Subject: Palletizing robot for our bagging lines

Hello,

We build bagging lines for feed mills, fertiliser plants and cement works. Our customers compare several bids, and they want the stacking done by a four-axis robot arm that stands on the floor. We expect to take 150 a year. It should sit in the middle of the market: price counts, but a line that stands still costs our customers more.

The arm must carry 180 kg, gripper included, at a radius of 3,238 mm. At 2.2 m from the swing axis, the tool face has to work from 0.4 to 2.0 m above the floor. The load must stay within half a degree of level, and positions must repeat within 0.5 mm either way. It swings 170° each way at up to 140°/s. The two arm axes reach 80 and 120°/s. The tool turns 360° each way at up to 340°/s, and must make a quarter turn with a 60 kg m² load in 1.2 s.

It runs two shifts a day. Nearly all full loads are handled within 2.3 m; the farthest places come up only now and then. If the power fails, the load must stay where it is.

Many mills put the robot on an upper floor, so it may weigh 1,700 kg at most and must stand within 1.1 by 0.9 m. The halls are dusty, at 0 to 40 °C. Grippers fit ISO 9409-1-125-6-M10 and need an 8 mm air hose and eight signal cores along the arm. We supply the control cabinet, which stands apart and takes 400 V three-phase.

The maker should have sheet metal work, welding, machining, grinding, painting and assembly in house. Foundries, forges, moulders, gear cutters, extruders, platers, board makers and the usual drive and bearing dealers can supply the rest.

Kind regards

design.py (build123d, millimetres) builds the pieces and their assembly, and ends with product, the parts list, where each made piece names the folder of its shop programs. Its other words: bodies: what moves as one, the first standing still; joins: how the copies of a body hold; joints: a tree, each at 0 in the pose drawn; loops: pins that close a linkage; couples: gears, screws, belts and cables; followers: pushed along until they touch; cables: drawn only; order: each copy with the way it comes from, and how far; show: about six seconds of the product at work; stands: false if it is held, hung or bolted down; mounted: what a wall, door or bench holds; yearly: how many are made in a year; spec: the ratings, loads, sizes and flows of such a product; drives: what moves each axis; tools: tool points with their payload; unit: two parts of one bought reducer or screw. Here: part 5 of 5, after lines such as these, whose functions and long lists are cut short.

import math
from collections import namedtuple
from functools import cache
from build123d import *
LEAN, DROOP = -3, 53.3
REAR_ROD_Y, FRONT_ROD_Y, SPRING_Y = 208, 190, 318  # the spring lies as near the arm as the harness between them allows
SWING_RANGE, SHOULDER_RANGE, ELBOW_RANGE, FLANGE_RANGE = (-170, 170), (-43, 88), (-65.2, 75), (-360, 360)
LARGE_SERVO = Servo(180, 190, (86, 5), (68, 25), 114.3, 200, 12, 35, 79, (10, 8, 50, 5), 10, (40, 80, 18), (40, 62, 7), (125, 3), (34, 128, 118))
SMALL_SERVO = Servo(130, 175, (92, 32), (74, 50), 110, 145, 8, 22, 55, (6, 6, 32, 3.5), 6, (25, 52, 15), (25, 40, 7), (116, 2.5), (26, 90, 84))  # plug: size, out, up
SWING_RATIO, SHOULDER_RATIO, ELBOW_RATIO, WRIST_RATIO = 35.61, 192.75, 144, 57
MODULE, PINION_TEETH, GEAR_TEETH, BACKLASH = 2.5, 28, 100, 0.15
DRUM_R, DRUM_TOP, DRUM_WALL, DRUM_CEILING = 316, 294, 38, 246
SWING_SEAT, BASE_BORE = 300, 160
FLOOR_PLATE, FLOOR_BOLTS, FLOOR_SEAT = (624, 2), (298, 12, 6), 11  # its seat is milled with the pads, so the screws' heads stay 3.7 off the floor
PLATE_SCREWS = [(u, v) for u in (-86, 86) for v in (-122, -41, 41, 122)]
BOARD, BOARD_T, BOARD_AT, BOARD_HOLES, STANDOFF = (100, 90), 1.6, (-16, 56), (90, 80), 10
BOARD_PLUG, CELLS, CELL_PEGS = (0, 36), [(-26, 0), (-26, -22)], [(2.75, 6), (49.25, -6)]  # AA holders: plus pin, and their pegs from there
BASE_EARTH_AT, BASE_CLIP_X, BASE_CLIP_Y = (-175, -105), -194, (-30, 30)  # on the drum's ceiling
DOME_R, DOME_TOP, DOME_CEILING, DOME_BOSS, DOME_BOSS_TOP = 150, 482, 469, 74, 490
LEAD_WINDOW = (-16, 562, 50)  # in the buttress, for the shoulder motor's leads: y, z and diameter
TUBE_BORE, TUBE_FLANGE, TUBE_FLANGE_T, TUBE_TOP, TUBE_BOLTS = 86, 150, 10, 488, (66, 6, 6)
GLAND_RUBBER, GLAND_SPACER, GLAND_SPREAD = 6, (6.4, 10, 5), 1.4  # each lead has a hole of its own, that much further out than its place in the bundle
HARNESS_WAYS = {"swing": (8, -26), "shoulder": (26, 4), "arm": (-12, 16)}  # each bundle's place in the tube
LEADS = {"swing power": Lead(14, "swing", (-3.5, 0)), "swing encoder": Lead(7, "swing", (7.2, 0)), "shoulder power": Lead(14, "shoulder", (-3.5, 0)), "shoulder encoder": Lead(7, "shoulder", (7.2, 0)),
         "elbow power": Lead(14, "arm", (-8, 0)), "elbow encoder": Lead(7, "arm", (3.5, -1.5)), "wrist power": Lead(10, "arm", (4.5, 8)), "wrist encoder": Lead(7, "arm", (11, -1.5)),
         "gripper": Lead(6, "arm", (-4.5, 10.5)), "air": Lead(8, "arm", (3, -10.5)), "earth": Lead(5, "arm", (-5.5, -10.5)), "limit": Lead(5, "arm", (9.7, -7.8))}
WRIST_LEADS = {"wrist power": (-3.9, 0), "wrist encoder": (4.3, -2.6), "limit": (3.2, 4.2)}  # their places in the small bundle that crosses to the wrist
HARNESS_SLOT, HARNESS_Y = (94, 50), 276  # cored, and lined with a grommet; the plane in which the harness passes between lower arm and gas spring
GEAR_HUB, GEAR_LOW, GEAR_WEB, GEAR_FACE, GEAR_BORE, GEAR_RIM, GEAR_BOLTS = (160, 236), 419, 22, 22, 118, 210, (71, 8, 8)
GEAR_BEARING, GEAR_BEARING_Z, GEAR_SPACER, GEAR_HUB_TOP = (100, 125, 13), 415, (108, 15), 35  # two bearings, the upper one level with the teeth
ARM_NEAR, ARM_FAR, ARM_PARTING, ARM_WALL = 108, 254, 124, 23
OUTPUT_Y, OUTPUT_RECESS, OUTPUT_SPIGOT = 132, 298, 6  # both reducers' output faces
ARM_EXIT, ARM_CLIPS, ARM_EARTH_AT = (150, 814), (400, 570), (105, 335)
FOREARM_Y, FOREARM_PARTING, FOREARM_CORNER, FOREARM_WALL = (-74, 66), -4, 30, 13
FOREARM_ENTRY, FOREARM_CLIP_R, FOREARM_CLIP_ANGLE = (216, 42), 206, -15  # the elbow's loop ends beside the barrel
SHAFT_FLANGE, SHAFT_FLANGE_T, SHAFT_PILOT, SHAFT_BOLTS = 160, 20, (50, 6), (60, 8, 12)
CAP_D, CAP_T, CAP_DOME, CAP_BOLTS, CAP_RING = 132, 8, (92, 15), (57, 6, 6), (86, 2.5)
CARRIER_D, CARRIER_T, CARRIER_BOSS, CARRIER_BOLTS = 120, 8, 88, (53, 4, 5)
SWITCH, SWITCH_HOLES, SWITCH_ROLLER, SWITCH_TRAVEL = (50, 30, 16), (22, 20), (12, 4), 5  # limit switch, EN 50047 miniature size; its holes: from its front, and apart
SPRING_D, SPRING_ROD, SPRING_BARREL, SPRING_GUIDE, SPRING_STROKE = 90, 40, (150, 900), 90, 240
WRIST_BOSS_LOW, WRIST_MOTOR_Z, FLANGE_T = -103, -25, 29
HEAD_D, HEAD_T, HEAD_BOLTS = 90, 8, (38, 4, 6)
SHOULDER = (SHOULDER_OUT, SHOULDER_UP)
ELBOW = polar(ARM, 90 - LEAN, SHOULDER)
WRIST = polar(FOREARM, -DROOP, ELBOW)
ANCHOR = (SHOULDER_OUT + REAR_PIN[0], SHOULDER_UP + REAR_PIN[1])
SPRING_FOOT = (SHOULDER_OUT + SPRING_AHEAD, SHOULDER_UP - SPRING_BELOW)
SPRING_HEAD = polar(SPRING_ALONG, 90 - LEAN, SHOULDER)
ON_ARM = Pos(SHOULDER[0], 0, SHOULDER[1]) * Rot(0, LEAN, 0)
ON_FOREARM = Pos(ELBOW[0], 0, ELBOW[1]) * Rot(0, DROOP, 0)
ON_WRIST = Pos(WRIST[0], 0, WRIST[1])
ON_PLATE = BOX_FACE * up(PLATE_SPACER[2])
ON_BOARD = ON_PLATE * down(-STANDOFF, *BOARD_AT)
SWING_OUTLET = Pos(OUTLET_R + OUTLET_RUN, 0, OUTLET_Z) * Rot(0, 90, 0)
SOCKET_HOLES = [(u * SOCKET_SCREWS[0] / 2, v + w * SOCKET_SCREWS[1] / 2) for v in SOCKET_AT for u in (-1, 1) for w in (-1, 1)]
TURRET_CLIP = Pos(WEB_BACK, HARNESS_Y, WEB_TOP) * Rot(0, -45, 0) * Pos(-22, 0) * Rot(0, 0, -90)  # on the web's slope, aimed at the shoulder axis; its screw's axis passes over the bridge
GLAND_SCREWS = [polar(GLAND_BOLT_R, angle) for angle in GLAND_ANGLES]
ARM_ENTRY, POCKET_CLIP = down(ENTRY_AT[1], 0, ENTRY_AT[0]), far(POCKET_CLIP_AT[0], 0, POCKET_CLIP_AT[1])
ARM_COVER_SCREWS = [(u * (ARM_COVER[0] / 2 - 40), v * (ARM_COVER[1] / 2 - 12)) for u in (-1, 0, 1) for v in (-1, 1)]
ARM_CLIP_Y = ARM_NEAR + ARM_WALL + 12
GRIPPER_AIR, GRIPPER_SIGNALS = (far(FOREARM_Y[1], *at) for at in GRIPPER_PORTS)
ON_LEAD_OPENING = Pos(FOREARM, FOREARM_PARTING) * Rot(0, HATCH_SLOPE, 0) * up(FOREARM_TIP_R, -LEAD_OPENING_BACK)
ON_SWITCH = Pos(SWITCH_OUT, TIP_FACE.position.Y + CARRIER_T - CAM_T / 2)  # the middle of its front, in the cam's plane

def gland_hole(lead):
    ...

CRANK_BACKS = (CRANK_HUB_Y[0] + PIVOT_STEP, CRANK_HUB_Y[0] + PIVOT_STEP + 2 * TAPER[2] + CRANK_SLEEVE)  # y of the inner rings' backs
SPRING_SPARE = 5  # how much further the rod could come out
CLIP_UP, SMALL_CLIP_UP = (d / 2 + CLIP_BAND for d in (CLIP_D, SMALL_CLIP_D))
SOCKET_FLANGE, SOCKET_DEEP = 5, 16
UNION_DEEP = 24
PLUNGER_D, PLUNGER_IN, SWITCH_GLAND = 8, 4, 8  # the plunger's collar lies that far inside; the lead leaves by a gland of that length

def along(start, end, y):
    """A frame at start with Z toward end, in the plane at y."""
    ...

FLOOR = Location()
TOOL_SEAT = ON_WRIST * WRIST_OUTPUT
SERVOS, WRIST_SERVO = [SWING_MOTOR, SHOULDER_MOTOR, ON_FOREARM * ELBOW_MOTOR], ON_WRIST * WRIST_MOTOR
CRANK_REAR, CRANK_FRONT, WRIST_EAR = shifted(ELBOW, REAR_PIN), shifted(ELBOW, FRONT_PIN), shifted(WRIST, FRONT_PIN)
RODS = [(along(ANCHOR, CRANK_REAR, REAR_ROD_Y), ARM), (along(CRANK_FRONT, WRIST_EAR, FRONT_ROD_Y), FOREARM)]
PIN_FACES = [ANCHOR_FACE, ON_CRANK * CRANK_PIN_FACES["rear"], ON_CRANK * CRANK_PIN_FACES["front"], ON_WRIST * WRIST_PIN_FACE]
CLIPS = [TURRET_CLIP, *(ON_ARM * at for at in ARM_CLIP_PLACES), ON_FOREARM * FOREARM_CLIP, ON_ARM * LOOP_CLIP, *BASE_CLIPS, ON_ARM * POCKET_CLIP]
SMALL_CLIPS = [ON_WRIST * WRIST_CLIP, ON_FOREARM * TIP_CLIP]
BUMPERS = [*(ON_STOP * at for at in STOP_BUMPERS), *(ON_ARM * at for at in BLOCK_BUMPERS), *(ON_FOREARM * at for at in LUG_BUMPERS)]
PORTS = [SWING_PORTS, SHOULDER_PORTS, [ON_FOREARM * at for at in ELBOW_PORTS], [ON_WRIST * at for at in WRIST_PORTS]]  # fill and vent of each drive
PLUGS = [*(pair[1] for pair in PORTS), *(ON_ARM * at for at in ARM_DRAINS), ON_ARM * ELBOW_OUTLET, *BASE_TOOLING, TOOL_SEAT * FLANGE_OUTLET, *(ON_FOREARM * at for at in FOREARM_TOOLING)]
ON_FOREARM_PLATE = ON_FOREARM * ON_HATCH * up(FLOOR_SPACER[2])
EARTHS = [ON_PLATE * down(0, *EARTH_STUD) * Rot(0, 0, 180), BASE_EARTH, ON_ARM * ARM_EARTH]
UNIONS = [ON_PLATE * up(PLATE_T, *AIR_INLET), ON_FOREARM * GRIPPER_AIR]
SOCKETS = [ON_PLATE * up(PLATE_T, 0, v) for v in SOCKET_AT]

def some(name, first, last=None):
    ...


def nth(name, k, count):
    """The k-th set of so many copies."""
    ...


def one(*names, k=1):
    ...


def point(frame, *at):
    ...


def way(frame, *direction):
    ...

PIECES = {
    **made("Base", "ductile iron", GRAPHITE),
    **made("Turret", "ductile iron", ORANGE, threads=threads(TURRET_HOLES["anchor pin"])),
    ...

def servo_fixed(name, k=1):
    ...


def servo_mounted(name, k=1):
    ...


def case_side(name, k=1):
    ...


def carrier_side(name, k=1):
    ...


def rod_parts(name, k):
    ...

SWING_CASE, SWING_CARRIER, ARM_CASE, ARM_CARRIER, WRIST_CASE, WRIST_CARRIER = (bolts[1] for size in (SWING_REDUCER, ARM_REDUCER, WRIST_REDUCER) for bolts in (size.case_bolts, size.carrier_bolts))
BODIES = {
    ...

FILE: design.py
    "centre gear": [*one("Centre gear", "Swing input gear"), *some("Gear bearing outer ring", 1, 2), *some("Gear bearing balls", 1, 2), *some("Gear screw", 1, GEAR_BOLTS[1])],
    "swing rotor": one("Servo rotor", "Servo key", "Swing pinion", "Pinion washer", "Pinion screw"),
    "shoulder rotor": ["Servo rotor-2", "Servo key-2", "Shoulder input gear-1", "Input gear screw-1"],
    "lower arm": [*one("Lower arm", "Arm cover", "Arm gasket", "Crank shaft", "Crank spacer", "Tab washer", "Lock nut", "Spring bearing inner ring", "Spring pin", "Spring keeper", "Keeper screw", "Slot grommet"), *carrier_side("Arm", 1), *carrier_side("Arm", 2), *some("Arm face O-ring", 1, 2),
                  *some("Arm carrier screw", 1, 2 * ARM_CARRIER), *some("Crank shaft screw", 1, SHAFT_BOLTS[1]), *some("Taper inner ring", 1, 2), *some("Cover screw", 1, len(ARM_COVER_SCREWS)), *some("Cover spacer", 13, 18),
                  *some("Cable clip", 2, 3), *some("Clip screw", 2, 3), *one("Cable clip", "Clip screw", k=5), *some("Shoulder bumper", 1, 2), *some("Bumper screw", 3, 4), "Reducer dowel-4", "Reducer dowel-6",
                  *one("Cable clip", "Clip screw", k=8), "Slot grommet-3", *some("Grease plug", 5, 7), *one("Earth lug", "Earth lock washer", "Earth screw", k=3)],
    "forearm": [*one("Forearm", "Forearm plate", "Forearm gasket", "Gripper socket", "Wrist sleeve", "Seal carrier", "Limit cam", "Window grommet"), "Air union-2", "Arm case O-ring-2", "Grease nipple-3", "Grease plug-3", *case_side("Arm", 2), *servo_mounted("Servo", 3),
                "Cable clip-4", "Clip screw-4", "Lead grommet-2", *nth("Arm case screw", 2, ARM_CASE), *some("Taper outer ring", 3, 4), *some("Pivot seal", 2, 3), *some("Seal carrier screw", 1, CARRIER_BOLTS[1]),
                *some("Forearm plate screw", 1, 4), *some("Cover spacer", 19, 22), *some("Grease plug", 13, 14), *some("Bumper", 1, 2), *some("Bumper screw", 5, 6), "Reducer dowel-5", "Slot grommet-2", "Wrist clip-2", "Clip screw-10"],
    "elbow rotor": ["Servo rotor-3", "Servo key-3", "Elbow input gear-1", "Input gear screw-2"],
    "crank": [*one("Bell crank", "Crank sleeve", "Crank cap", "Cap O-ring", "Pivot seal"), *some("Taper outer ring", 1, 2), *some("Cap screw", 1, CAP_BOLTS[1]), *some("Link pin", 1, 2),
              *some("Pin washer", 2, 3), "Left rod end ball-1", "Rod end ball-2"],
    "wrist": [*one("Wrist", "Wrist shaft", "Wrist spacer", "Wrist collar", "Wrist case O-ring"), "Tab washer-2", "Lock nut-2", "Link pin-3", "Pin washer-4", "Left rod end ball-2", "Grease nipple-4", "Grease plug-4", *case_side("Wrist"), *servo_mounted("Wrist servo"),
              *some("Wrist case screw", 1, WRIST_CASE), *some("Wrist shaft screw", 1, HEAD_BOLTS[1]), *some("Taper inner ring", 3, 4), *some("Wrist cap", 1, 2), "Wrist dowel-1", "Wrist clip-1", "Clip screw-9",
              "Limit switch-1", *some("Switch screw", 1, 2)],
    "switch plunger": one("Limit switch plunger"),
    "wrist rotor": one("Wrist servo rotor", "Wrist servo key", "Wrist input gear", "Wrist gear screw"),
    "flange": [*one("Tool flange", "Wrist face O-ring"), "Wrist dowel-2", "Grease plug-12", *carrier_side("Wrist"), *some("Flange screw", 1, WRIST_CARRIER)],
    "rear rod": rod_parts("Rear rod", 1),
    "front rod": rod_parts("Front rod", 2),
    "spring barrel": ["Gas spring barrel-1", "Spring bearing outer ring-1"],
    "spring rod": ["Gas spring rod-1", "Spring bearing outer ring-2"],
}

UP, DOWN, FAR, NEAR, BEHIND = [0, 0, 1], [0, 0, -1], [0, 1, 0], [0, -1, 0], [-1, 0, 0]


def hinge(name, on, moves, at, axis=FAR, reach=None, drawn=0, **more):
    return {"name": name, "type": "hinge", "on": on, "moves": moves, "at": at, "axis": axis, **({"range": [round(end - drawn, 1) for end in reach]} if reach else {}), **more}


def at_y(spot, y):
    return [round(spot[0], 3), y, round(spot[1], 3)]


# The controller also keeps the forearm between 20 degrees above level, where the front rod still holds the wrist stiffly, and 115 below, where that rod is 20 off the lower arm.
# One degree past either of the forearm's limits the cam on the forearm's tip opens the switch in the wrist, whatever the controller believes: the front rod would meet the lower arm at 118.6, and reach dead centre at -37.6.
# The pads meet at 170.4 degrees of swing, at -45 and 90 of the shoulder and at -67 and 75.5 of the elbow; the gas spring would bottom at 95. The eyes are spherical, listed as hinges because they turn in one plane
JOINTS = [
    hinge("swing", "base", "turret", [0, 0, SWING_SEAT], UP, SWING_RANGE),
    hinge("shoulder", "turret", "lower arm", at_y(SHOULDER, OUTPUT_Y), FAR, SHOULDER_RANGE, LEAN, after={"elbow": -31}),
    hinge("elbow", "lower arm", "forearm", at_y(ELBOW, OUTPUT_Y), FAR, ELBOW_RANGE, DROOP - LEAN, after={"shoulder": 43}),
    hinge("wrist", "forearm", "wrist", at_y(WRIST, 0)),
    hinge("flange", "wrist", "flange", point(TOOL_SEAT), UP, FLANGE_RANGE),
    hinge("crank", "lower arm", "crank", at_y(ELBOW, sum(CRANK_BACKS) / 2)),
    hinge("rear rod", "turret", "rear rod", at_y(ANCHOR, REAR_ROD_Y)),
    hinge("front rod", "crank", "front rod", at_y(CRANK_FRONT, FRONT_ROD_Y)),
    hinge("spring eye", "lower arm", "spring barrel", at_y(SPRING_HEAD, SPRING_Y)),
    {"name": "spring", "type": "slide", "on": "spring barrel", "moves": "spring rod", "at": point(along(SPRING_HEAD, SPRING_FOOT, SPRING_Y), 0, 0, SPRING_BARREL[1]),
     "axis": way(along(SPRING_HEAD, SPRING_FOOT, SPRING_Y)), "range": [SPRING_SPARE - SPRING_STROKE, SPRING_SPARE]},
    {"name": "limit switch", "type": "slide", "on": "wrist", "moves": "switch plunger", "at": point(ON_WRIST * ON_SWITCH), "axis": way(ON_WRIST, 1, 0, 0), "range": [0, SWITCH_TRAVEL]},
    hinge("centre gear", "turret", "centre gear", [0, 0, GEAR_BEARING_Z], UP),
    hinge("swing rotor", "turret", "swing rotor", point(SERVOS[0]), UP),
    hinge("shoulder rotor", "turret", "shoulder rotor", point(SERVOS[1])),
    hinge("elbow rotor", "forearm", "elbow rotor", point(SERVOS[2])),
    hinge("wrist rotor", "wrist", "wrist rotor", point(WRIST_SERVO), UP),
]


def put(copies, side=None, travel=0):
    copies = [copies] if isinstance(copies, str) else copies
    return {"put": copies, **({"from": side, "travel": travel} if side else {})}


def group(name, side, travel, *steps):
    return [{"group": name, "steps": list(steps)}, put("@" + name, side, travel)]


def servo_steps(name, k, frame, travel, *gear):
    """Key, gear and end screw go on at the bench; then the servo is screwed to its seat."""
    out, back = way(frame, 0, 0, -1), way(frame)
    return [*group(f"{name} {k}".lower(), back, travel, put(servo_fixed(name, k) + one(f"{name} rotor", k=k)), put(f"{name} O-ring-{k}", out, 100), put(f"{name} key-{k}", way(frame, 1, 0, 0), 30), *(put(copy, out, 240) for copy in gear)),
            put(nth(f"{name} screw", k, 4), back, 260), put(f"{name} plug-{k}", way(frame, 1, 0, 0), 50)]


def reducer_steps(name, k, out, dowels, *more):
    back = [-v for v in out]
    return [put([*case_side(name, k), *carrier_side(name, k), *more]), put(f"{name} case O-ring-{k}", back, 80), put(f"{name} face O-ring-{k}", out, 20), put(dowels[0], back, 80), put(dowels[1], out, 30)]


def bumper_steps(name, pair):
    """The two pads of the swing's stop (1), the shoulder's (2) or the elbow's (3)."""
    return [put(copy, way(BUMPERS[2 * pair - 3 + k]), 30) for k in (1, 2) for copy in (f"{name}-{k}", f"Bumper screw-{2 * pair - 2 + k}")]


def clip_steps(k, travel):
    return [put(f"{name}-{k}", way(CLIPS[k - 1]), travel) for name in ("Cable clip", "Clip screw")]


def taper(k):
    return one("Taper outer ring", "Taper inner ring", k=k)


def rod_steps(name, k):
    ends = [("Rod end", "Jam nut", way(RODS[k - 1][0], 0, 0, -1)), ("Left rod end", "Left jam nut", way(RODS[k - 1][0]))]
    return [put(name + "-1"), *(step for end, nut, out in ends for step in group(f"{end} {k}".lower(), out, 60, put(one(end, end + " ball", k=k)), put(f"{nut}-{k}", [-v for v in out], 60)))]


def earth_steps(k, travel):
    """Paint is masked under each lug."""
    return [put(f"{name}-{k}", way(EARTHS[k - 1]), travel) for name in ("Earth lug", "Earth lock washer", "Earth screw")]


GEAR_BEARING_PARTS = ("Gear bearing outer ring", "Gear bearing inner ring", "Gear bearing balls")
PLATE_OUT, PLATE_IN, HATCH_OUT = way(ON_PLATE), way(ON_PLATE, 0, 0, -1), way(ON_FOREARM_PLATE)
ORDER = [
    put("Base-1"),
    put(some("Grease plug", 8, 11), UP, 80),
    *earth_steps(2, 260),
    *clip_steps(6, 260),
    *clip_steps(7, 260),
    put(some("Stop dowel", 1, 2), UP, 80),
    *group("swing stop", UP, 80, put("Swing stop-1"), *bumper_steps("Swing bumper", 1)),
    put(some("Stop screw", 1, 2), UP, 120),
    *group("turret", UP, 200,
           *reducer_steps("Swing", 1, DOWN, nth("Reducer dowel", 1, 2), "Swing input gear-1"),
           put("Outlet O-ring-1", DOWN, 20),
           *group("cable tube", DOWN, 220, put("Cable tube-1"), put("Tube O-ring-1", UP, 200)),
           put(some("Tube screw", 1, TUBE_BOLTS[1]), DOWN, 40),
           put(one(*GEAR_BEARING_PARTS), UP, 100),
           put("Gear spacer-1", UP, 90),
           put("Centre gear-1", UP, 100),
           put(one(*GEAR_BEARING_PARTS, k=2), UP, 70),
           put("Circlip-1", UP, 60),
           put(some("Gear screw", 1, GEAR_BOLTS[1]), UP, 100),
           *group("turret casting", UP, 200, put("Turret-1"), put("Tube seal-1", DOWN, 150), put("Lead grommet-1", NEAR, 25), put("Spring pin-2", FAR, 60)),
           put(some("Swing case screw", 1, SWING_CASE), DOWN, 120),
           put("Swing dog-1", UP, 170),
           put("Dog screw-1", BEHIND, 90)),
    put(some("Swing carrier screw", 1, SWING_CARRIER), DOWN, 340),
    put("Harness grommet-1", UP, 60),
    put(some("Gland spacer", 1, len(GLAND_SCREWS)), UP, 60),
    put("Gland plate-1", UP, 60),
    put(some("Gland screw", 1, len(GLAND_SCREWS)), UP, 60),
    *servo_steps("Servo", 1, SERVOS[0], 120, "Swing pinion-1", "Pinion washer-1", "Pinion screw-1"),
    *group("shoulder reducer", FAR, 140, *reducer_steps("Arm", 1, FAR, nth("Reducer dowel", 2, 2))),
    put(nth("Arm case screw", 1, ARM_CASE), FAR, 90),
    *group("lower arm", FAR, 300, put("Lower arm-1"), *bumper_steps("Shoulder bumper", 2), put(some("Grease plug", 5, 6), FAR, 120),
           put("Slot grommet-1", NEAR, 25), {"put": ["Slot grommet-3"], "path": [[round(60 * v, 2) for v in way(ON_ARM * ARM_ENTRY)], [0, 100, 0]]}, *clip_steps(5, 50), put("Spring pin-1", FAR, 60)),
    put(nth("Arm carrier screw", 1, ARM_CARRIER), FAR, 160),
    *clip_steps(8, 100),
    *servo_steps("Servo", 2, SERVOS[1], 330, "Shoulder input gear-1", "Input gear screw-1"),
    *group("forearm", NEAR, 80,
           put("Forearm-1"),
           *group("elbow reducer", FAR, 160, *reducer_steps("Arm", 2, FAR, nth("Reducer dowel", 3, 2))),
           put(nth("Arm case screw", 2, ARM_CASE), FAR, 110),
           *bumper_steps("Bumper", 3),
           put("Lead grommet-2", NEAR, 25),
           put("Grease plug-13", NEAR, 30),
           put("Grease plug-14", FAR, 30),
           put(["Slot grommet-2", "Air union-2", "Gripper socket-1"], FAR, 40),
           *clip_steps(4, 50),
           *(put(copy, way(SMALL_CLIPS[1]), 150) for copy in ("Wrist clip-2", "Clip screw-10")),
           put("Window grommet-1", way(ON_FOREARM * ON_LEAD_OPENING), 40),
           put("Pivot seal-2", NEAR, 30),
           put(taper(3), FAR, 140),
           put("Wrist sleeve-1", FAR, 120),
           put("Wrist spacer-1", FAR, 120),
           put(taper(4), FAR, 50),
           *group("seal carrier", FAR, 30, put("Seal carrier-1"), put("Pivot seal-3", NEAR, 30)),
           put("Limit cam-1", FAR, 20),
           put(some("Seal carrier screw", 1, CARRIER_BOLTS[1]), FAR, 30)),
    put(nth("Arm carrier screw", 2, ARM_CARRIER), FAR, 160),
    *servo_steps("Servo", 3, SERVOS[2], 220, "Elbow input gear-1", "Input gear screw-2"),
    put("Crank shaft-1", FAR, 120),
    put(some("Crank shaft screw", 1, SHAFT_BOLTS[1]), FAR, 160),
    *group("crank", FAR, 120, put("Bell crank-1"), put("Pivot seal-1", NEAR, 30), put(taper(1), FAR, 90), put("Crank sleeve-1", FAR, 70)),
    put("Crank spacer-1", FAR, 70),
    put(taper(2), FAR, 50),
    put("Tab washer-1", FAR, 30),
    put("Lock nut-1", FAR, 30),
    *group("crank cap", FAR, 40, put("Crank cap-1"), put("Cap O-ring-1", NEAR, 30)),
    put(some("Cap screw", 1, CAP_BOLTS[1]), FAR, 40),
    *group("wrist", DOWN, 400,
           put("Wrist-1"),
           *group("wrist reducer", DOWN, 60, *reducer_steps("Wrist", 1, DOWN, some("Wrist dowel", 1, 2))),
           put(some("Wrist case screw", 1, WRIST_CASE), DOWN, 80),
           put("Tool flange-1", DOWN, 30),
           put(some("Flange screw", 1, WRIST_CARRIER), DOWN, 50),
           put(["Grease nipple-4", "Grease plug-4"], UP, 320),
           put("Wrist clip-1", UP, 160),
           put("Clip screw-9", UP, 160),
           put(one("Limit switch", "Limit switch plunger"), UP, 160),
           put(some("Switch screw", 1, 2), UP, 160),
           *servo_steps("Wrist servo", 1, WRIST_SERVO, 440, "Wrist input gear-1", "Wrist gear screw-1")),
    put("Wrist shaft-1", NEAR, 270),
    put(some("Wrist shaft screw", 1, HEAD_BOLTS[1]), NEAR, 50),
    put("Wrist collar-1", FAR, 90),
    put("Tab washer-2", FAR, 40),
    put("Lock nut-2", FAR, 40),
    put("Wrist cap-1", NEAR, 20),
    put("Wrist cap-2", FAR, 20),
    *(put(f"Pin washer-{k}", way(face), 20) for k, face in enumerate(PIN_FACES, 1)),
    *group("rear rod", BEHIND, 300, *rod_steps("Rear rod", 1)),
    put("Anchor pin-1", FAR, 200),
    put("Link pin-1", NEAR, 90),
    *group("front rod", way(RODS[1][0], -1, 0, 0), 200, *rod_steps("Front rod", 2)),
    put("Link pin-2", NEAR, 90),
    put("Link pin-3", FAR, 90),
    *clip_steps(1, 50),
    *clip_steps(2, 140),
    *clip_steps(3, 140),
    *earth_steps(3, 140),
    put("Arm gasket-1", FAR, 20),
    put(some("Cover spacer", 13, 18), FAR, 20),
    put("Arm cover-1", FAR, 20),
    put(some("Cover screw", 1, len(ARM_COVER_SCREWS)), FAR, 30),
    put(one("Gas spring barrel", "Gas spring rod") + some("Spring bearing outer ring", 1, 2) + some("Spring bearing inner ring", 1, 2), FAR, 100),  # empty, with the arm upright; it is charged once its keepers are on, and bled before they come off
    put(some("Spring keeper", 1, 2), FAR, 20),
    put(some("Keeper screw", 1, 2), FAR, 120),
    put("Forearm gasket-1", HATCH_OUT, 40),
    put(some("Cover spacer", 19, 22), HATCH_OUT, 40),
    put("Forearm plate-1", HATCH_OUT, 40),
    put(some("Forearm plate screw", 1, 4), HATCH_OUT, 30),
    put("Floor gasket-1", DOWN, 20),
    put(some("Cover spacer", 1, FLOOR_BOLTS[1]), DOWN, 20),
    put("Floor plate-1", DOWN, 20),
    put(some("Floor plate screw", 1, FLOOR_BOLTS[1]), DOWN, 30),
    put("Plate gasket-1", PLATE_OUT, 20),
    put(some("Plate spacer", 1, len(PLATE_SCREWS)), PLATE_OUT, 20),
    *group("connector plate", PLATE_OUT, 80,
           put("Connector plate-1"),
           put(some("Socket gasket", 1, 2), PLATE_OUT, 20),
           put(one("Cable socket", "Signal socket", "Air union"), PLATE_OUT, 40),
           put(some("Socket screw", 1, len(SOCKET_HOLES)), PLATE_OUT, 40),
           *earth_steps(1, 30),
           put(some("Standoff", 1, 4), PLATE_IN, 30),
           put("Battery board-1", PLATE_IN, 30),
           put(some("Board screw", 1, 4), PLATE_IN, 30)),
    put(some("Plate screw", 1, len(PLATE_SCREWS)), PLATE_OUT, 30),
    *(put(f"Grease nipple-{k}", way(PORTS[k - 1][0]), 30) for k in (1, 2, 3)),
    *(put(f"Grease plug-{k}", way(PLUGS[k - 1]), 30) for k in (1, 2, 3, 7, 12)),
    put("Outlet plug-1", way(SWING_OUTLET), 30),
]


# ---------------------------------------------------------------- harness
# The cabinet, with its isolator, four drives, 24 V supply and two-channel stop circuit, stands apart; its two cables plug into the base.
# Rails:  400 V three-phase from the drives, by the power socket: 16 A rated and 40 A peak for each large servo, 6 A and 18 A for the wrist's;
#         24 V 5 A from the cabinet's supply for the brakes (1.2 A each, 0.8 A at the wrist), and 24 V 2 A for the gripper;
#         5 V 0.2 A from each drive for its encoder; 3.3 V from the battery board's two fused 3.6 V cells, which keeps the turn counts while the cabinet is off.
# Swing, shoulder, elbow: drives 1 to 3, each by a 14 mm cable (4 x 4 mm2 and the brake pair) and a shielded 7 mm encoder cable (data, 5 V, battery, thermistor).
# Flange: drive 4, by a 10 mm cable (4 x 1.5 mm2 and the brake pair) and a 7 mm encoder cable. Gripper: a 6 mm cable of 8 cores and an 8 mm air hose, to the forearm's far side.
# The power socket uses its twelve 40 A contacts for the phases and eight small ones for the brakes; the signal socket uses 50 of its 72, shields and battery wires counted.
# Earth: a wire each from the power socket to the connector plate, the base and the lower arm; turret, forearm and wrist by the earth cores of their motors.
# All cables are made to twist 360 degrees a metre. They are pulled through with bare contacts, which then snap into their plugs.
# The three slot grommets and the forearm's lead grommet are then packed round the leads with soft sealing putty, which isn't drawn.
# Swing: the leads hang free for 0.8 m between the clips in the base and the grommet on the turret, so 170 degrees twist them by 210 a metre.
# Shoulder: 357 mm lie between the clip on the turret, which aims at the axis, and the clip in the arm's pocket, just past it; no lean needs more than 323.
# Elbow: a loop of 615 mm rolls on the forearm's barrel between two clips; the open arm needs 575, and no bend is under R55. It is laced in a sleeve that isn't drawn
# Wrist: the leads are clamped under the forearm's plate and gripped again by the grommet before it; from there a bow of 410 mm lies to the clip in the cup, and the raised forearm needs 340.
# Limit switch: a 5 mm cable of 4 cores puts one contact in each channel of the stop circuit, which cuts the brake release too; a key switch in the cabinet bridges it to back the arm off.
# Stop buttons, gate switch and enabling switch act in the cabinet: they take the drives' torque away and drop the brakes' 24 V. The arm has no fan.
def on(body, frame, *spots):
    return [(body, (frame * Pos(*spot)).position) for spot in spots]


def beside(corners, *shift):
    """A line that sets out so far from a bundle's middle, and keeps its place round every corner."""
    runs = [(b[1] - a[1]).normalized() for a, b in zip(corners, corners[1:])]
    shift, moved = Vector(shift), []
    for (body, spot), come, go in zip(corners, runs[:1] + runs, runs + runs[-1:]):
        mitre = come + go
        moved.append((body, spot + shift - come * (shift.dot(mitre) / come.dot(mitre))))
        shift -= mitre * (2 * shift.dot(mitre) / mitre.dot(mitre))
    return moved


def cable(d, finish, *stretches):
    """Straight runs between corners that are rounded to a little over three diameters."""
    corners = [corner for stretch in stretches for corner in stretch]
    runs = [(b[1] - a[1]).normalized() for a, b in zip(corners, corners[1:])]
    through = [(*corners[0], runs[0])]
    for (body, spot), come, go in zip(corners[1:], runs, runs[1:]):
        turn = math.radians(come.get_angle(go))
        bend = 3.2 * d
        back, middle = max(bend * math.tan(turn / 2), 4), (come + go).normalized()
        crown = [(body, spot + (go - come).normalized() * back * math.tan(turn / 4), middle)] if turn > 1.7 else []
        through += [(body, spot - come * back, come), *crown, (body, spot + go * back, go)]
    through.append((*corners[-1], runs[-1]))
    return {"d": d, "finish": finish, "through": [[body, [round(v, 1) for v in spot], [round(v, 3) for v in run]] for body, spot, run in through]}


def from_socket(k, u):
    return on("base", SOCKETS[k], (u, 0, -SOCKET_DEEP), (u, 0, -SOCKET_DEEP - 40))


def to_plug(body, frame, servo, rise, outward=0):
    d, out, height = servo.plug
    return on(body, frame, (out + 2 + outward, 0, height - d - 4 - rise), (out + 2 + outward, 0, height - d - 4))

def through_the_base(lead):
    """Under a clip on the drum's ceiling, down in a hanging loop, and up the tube. Swing and shoulder share a clip."""
    clip, (x, y), aside = {"swing": (0, (17, -11), -7), "shoulder": (0, (17, -11), 7), "arm": (1, HARNESS_WAYS["arm"], 0)}[lead.bundle]
    under, across = DRUM_CEILING - CLIP_UP, BASE_CLIP_Y[clip]
    run = on("base", FLOOR, (x, y, SWING_SEAT), (x, y, LOOP_LOW), (BASE_CLIP_X + 53, across, LOOP_LOW), (BASE_CLIP_X + 53, across, under), (BASE_CLIP_X - 46, across, under), (BASE_CLIP_X - 62, across, 135), (-330, across, 120))
    return beside(run, lead.place[0], lead.place[1] + aside)[:0:-1] + on("turret", FLOOR, (*gland_hole(lead), DOME_CEILING))


def from_the_gland(bundle, top):
    return on("turret", FLOOR, (*HARNESS_WAYS[bundle], DOME_BOSS_TOP), (*HARNESS_WAYS[bundle], top))


def harness(name, finish, start, run, *rest):
    """A lead from its socket, through base and gland, along its bundle's run and on to its end; a run's last corner only gives its way."""
    lead = LEADS[name]
    spread = beside(run, *(GLAND_SPREAD * aside for aside in lead.place))
    return cable(lead.d, finish, start, through_the_base(lead), spread[1:2], beside(run, *lead.place)[2:-1 if rest else None], *rest)


GAP_Y, LOOP_LOW = (FOREARM_Y[1] + ARM_NEAR) / 2, 36
ELBOW_LOOP = [(-120, 882), (-166, 935), (-160, 1005), (-105, 1046)]  # on the lower arm, as it lies with the elbow folded
SWING_RUN = from_the_gland("swing", 595) + to_plug("turret", SERVOS[0], LARGE_SERVO, 112)
SHOULDER_RUN = from_the_gland("shoulder", LEAD_WINDOW[1]) + on("turret", FLOOR, (205, -22, LEAD_WINDOW[1]), (325, -42, 518)) + to_plug("turret", SERVOS[1], LARGE_SERVO, 120)
INTO_ARM = [
    *from_the_gland("arm", 570),
    *on("turret", FLOOR, (-30, 130, 570), (20, HARNESS_Y, 500)), *on("turret", TURRET_CLIP, (0, -78, CLIP_UP), (0, 67, CLIP_UP)), *on("turret", FLOOR, (380, HARNESS_Y, 655)),
    *on("lower arm", CLIPS[7], (0, 60, CLIP_UP), (0, -180, CLIP_UP)), *on("lower arm", CLIPS[1], (0, 60, CLIP_UP)),
]
ARM_RUN = [
    *INTO_ARM, *on("lower arm", CLIPS[2], (0, -60, CLIP_UP)), *on("lower arm", ON_ARM, (ARM_EXIT[0], ARM_CLIP_Y + CLIP_UP, ARM_EXIT[1] - 45)),
    *on("lower arm", CLIPS[4], (0, -45, CLIP_UP), (0, 32, CLIP_UP)), *on("lower arm", ON_ARM, *((x, GAP_Y, z) for x, z in ELBOW_LOOP)),
    *on("forearm", CLIPS[3], (0, 42, CLIP_UP), (0, -25, CLIP_UP)), *on("forearm", ON_FOREARM, *((FOREARM_ENTRY[0], y, FOREARM_ENTRY[1] + 10) for y in (FOREARM_Y[1] + CLIP_UP, 0))),
]


def down_the_forearm(y, z):
    return on("forearm", ON_FOREARM, (FOREARM_ENTRY[0], y, FOREARM_ENTRY[1] + 10), (1040, y, z))


def to_the_elbow(aside):
    return on("forearm", ON_FOREARM, (FOREARM_ENTRY[0] + aside, -38, FOREARM_ENTRY[1] + 10), (200 + aside, -38, -55 - aside), (118, -34, -122 - aside)) + to_plug("forearm", SERVOS[2], LARGE_SERVO, 85, aside)


WRIST_RUN = [
    *down_the_forearm(FOREARM_PARTING, -14), *on("forearm", SMALL_CLIPS[1], (0, 50, SMALL_CLIP_UP), (0, -95, SMALL_CLIP_UP)), *on("forearm", ON_FOREARM * ON_LEAD_OPENING, (0, 0, 58)),
    *on("wrist", ON_WRIST, (170, -92, 70)), *on("wrist", SMALL_CLIPS[0], (68, -52, SMALL_CLIP_UP + 8), (0, -52, SMALL_CLIP_UP), (0, 66, SMALL_CLIP_UP)),
]
TO_FLANGE_MOTOR = to_plug("wrist", WRIST_SERVO, SMALL_SERVO, 40)
TO_SWITCH = on("wrist", ON_WRIST * ON_SWITCH, (82, -30, -4), (82, 0, 0), (SWITCH[0] + SWITCH_GLAND, 0, 0))


def to_the_wrist(name, *end):
    """The leads part a little for their holes in the grommet."""
    tight, spread = (beside(WRIST_RUN + list(end), *way(ON_FOREARM, 0, *(k * aside for aside in WRIST_LEADS[name]))) for k in (1, GLAND_SPREAD))
    return tight[:3] + spread[3:5] + tight[5:]


POWER, SIGNAL = "black rubber", "dark grey rubber"
CABLES = [
    harness("swing power", POWER, from_socket(0, -32), SWING_RUN), harness("swing encoder", SIGNAL, from_socket(1, -32), SWING_RUN),
    harness("shoulder power", POWER, from_socket(0, -16), SHOULDER_RUN), harness("shoulder encoder", SIGNAL, from_socket(1, -22), SHOULDER_RUN),
    harness("elbow power", POWER, from_socket(0, 0), ARM_RUN, to_the_elbow(-3.5)), harness("elbow encoder", SIGNAL, from_socket(1, -12), ARM_RUN, to_the_elbow(7.2)),
    harness("wrist power", POWER, from_socket(0, 14), ARM_RUN, to_the_wrist("wrist power", *TO_FLANGE_MOTOR)), harness("wrist encoder", SIGNAL, from_socket(1, -2), ARM_RUN, to_the_wrist("wrist encoder", *TO_FLANGE_MOTOR)),
    harness("limit", SIGNAL, from_socket(1, 32), ARM_RUN, to_the_wrist("limit", TO_SWITCH[0])[:-1], TO_SWITCH),
    harness("gripper", SIGNAL, from_socket(1, 8), ARM_RUN, down_the_forearm(-20, 5), on("forearm", ON_FOREARM * GRIPPER_SIGNALS, (0, 0, -86), (0, 0, -15))),
    harness("air", "black plastic", on("base", UNIONS[0], (0, 0, -UNION_DEEP), (0, 0, -80)), ARM_RUN, down_the_forearm(12, 5), on("forearm", UNIONS[1], (0, 0, -54), (0, 0, -UNION_DEEP))),
    cable(5, "red plastic", on("base", ON_BOARD, (*BOARD_PLUG, BOARD_T + 7), (*BOARD_PLUG, 45)), from_socket(1, 22)[::-1]),
    cable(5, "green plastic", on("base", EARTHS[0], (0, -23, 3.3), (0, -42, 3.3), (0, -42, 70)), from_socket(0, 32)[::-1]),
    cable(5, "green plastic", on("base", EARTHS[1], (0, -23, 3.3), (0, -48, 3.3), (0, -48, 110)), from_socket(0, 23)[::-1]),
    harness("earth", "green plastic", from_socket(0, 39), INTO_ARM, on("lower arm", EARTHS[2], (0, -60, 3.3), (0, -23, 3.3))),
]

DOWELLED = [("Reducer dowel", 1, "Swing", 1), ("Reducer dowel", 3, "Arm", 1), ("Reducer dowel", 5, "Arm", 2), ("Wrist dowel", 1, "Wrist", 1)]
product = {
    "name": "Four-axis palletizing robot, 180 kg",
    "yearly": 150,
    "pieces": PIECES,
    "bodies": BODIES,
    "joins": [["Wrist cap-1", "Wrist-1", "press"], ["Wrist cap-2", "Wrist-1", "press"], ["Tube seal-1", "Turret-1", "press"], ["Pivot seal-1", "Bell crank-1", "press"],
              ["Pivot seal-2", "Forearm-1", "press"], ["Pivot seal-3", "Seal carrier-1", "press"],
              ["Lead grommet-1", "Turret-1", "snap"], ["Lead grommet-2", "Forearm-1", "snap"], ["Window grommet-1", "Forearm-1", "snap"],
              ["Slot grommet-1", "Lower arm-1", "snap"], ["Slot grommet-2", "Forearm-1", "snap"], ["Slot grommet-3", "Lower arm-1", "snap"],
              ["Circlip-1", "Cable tube-1", "snap"], ["Spring pin-1", "Lower arm-1", "press"], ["Spring pin-2", "Turret-1", "press"],
              *([f"Stop dowel-{k}", "Base-1", "press"] for k in (1, 2)),
              *([f"{dowel}-{first + n}", f"{name} reducer {part}-{k}", "press"] for dowel, first, name, k in DOWELLED for n, part in enumerate(("case", "carrier")))],
    "joints": JOINTS,
    "loops": [{"between": ["rear rod", "crank"], "at": at_y(CRANK_REAR, REAR_ROD_Y), "axis": FAR},
              {"between": ["front rod", "wrist"], "at": at_y(WRIST_EAR, FRONT_ROD_Y), "axis": FAR},
              {"between": ["spring rod", "turret"], "at": at_y(SPRING_FOOT, SPRING_Y), "axis": FAR}],
    "couples": [{"follows": "centre gear", "drive": "swing", "ratio": -SWING_RATIO, "between": ["Swing input gear-1", "Swing reducer carrier-1"], "unit": True},
                {"follows": "swing rotor", "drive": "centre gear", "ratio": -GEAR_TEETH / PINION_TEETH, "between": ["Swing pinion-1", "Centre gear-1"]},
                {"follows": "shoulder rotor", "drive": "shoulder", "ratio": SHOULDER_RATIO, "between": ["Shoulder input gear-1", "Arm reducer carrier-1"], "unit": True},
                {"follows": "elbow rotor", "drive": "elbow", "ratio": -ELBOW_RATIO, "between": ["Elbow input gear-1", "Arm reducer carrier-2"], "unit": True},
                {"follows": "wrist rotor", "drive": "flange", "ratio": WRIST_RATIO, "between": ["Wrist input gear-1", "Wrist reducer carrier-1"], "unit": True}],
    "followers": [{"joint": "limit switch", "between": ["Limit switch plunger-1", "Limit cam-1"], "toward": -1}],
    # Each rating is the lesser of the reducer's and of what the motor gives through it, at 75 to 80%. With 180 kg the shoulder carries up to 9,960 N m. The gas spring (17.2 to 19.5 kN)
    # leaves less than 4,900 to its drive out to a radius of 2.6 m, and 6,000 at full reach, which the motor holds with 31 of its 35 N m. The spring is listed as a plain slide, without its force
    # The speeds are each axis's top; the controller scales speed and acceleration with load and reach. The shoulder's bearings allow a tilt of 11 kN m: they carry 4.8 at rest, 7.5 with the swing
    # at its rated torque, and 11.0 at its peak. With the forearm above level the controller keeps the swing under 6,200 N m, for the same 11.
    "drives": [{"joint": "swing", "by": ["Servo stator-1", "Servo rotor-1"], "rated": 3136, "peak": 7840, "speed": 140, "brake": True},
               {"joint": "shoulder", "by": ["Servo stator-2", "Servo rotor-2"], "rated": 4900, "peak": 12250, "speed": 80, "brake": True},
               {"joint": "elbow", "by": ["Servo stator-3", "Servo rotor-3"], "rated": 4030, "peak": 10080, "speed": 120, "brake": True},
               {"joint": "flange", "by": ["Wrist servo stator-1", "Wrist servo rotor-1"], "rated": 412, "peak": 1029, "speed": 340, "brake": True}],
    "tools": [{"on": "Tool flange-1", "at": point(TOOL_SEAT, 0, 0, FLANGE_T), "payload_kg": 180}],
    "cables": CABLES,
    "order": ORDER,
    "show": [{"move": {"shoulder": 28, "elbow": -22}, "seconds": 1},
             {"move": {"shoulder": 5, "elbow": -52}, "seconds": 0.9},
             {"move": {"swing": -100, "flange": 190}, "seconds": 1.2},
             {"move": {"shoulder": 58, "elbow": -72}, "seconds": 1},
             {"move": {"shoulder": 10, "elbow": -50}, "seconds": 0.9},
             {"move": {"swing": 75, "flange": -180}, "seconds": 1.5},
             {"move": {"swing": 0, "shoulder": 0, "elbow": 0, "flange": 0}, "seconds": 1}],
    "stands": False,
    "mounted": ["Base-1"],
    "spec": {"grams": 1530000, "volts": 400, "mates": [["Tool flange-1", "PCD 125"]],
             "loads": [{"on": "Tool flange-1", "newtons": 1766, "way": DOWN, "at": point(TOOL_SEAT, 0, 0, FLANGE_T)}]},
}
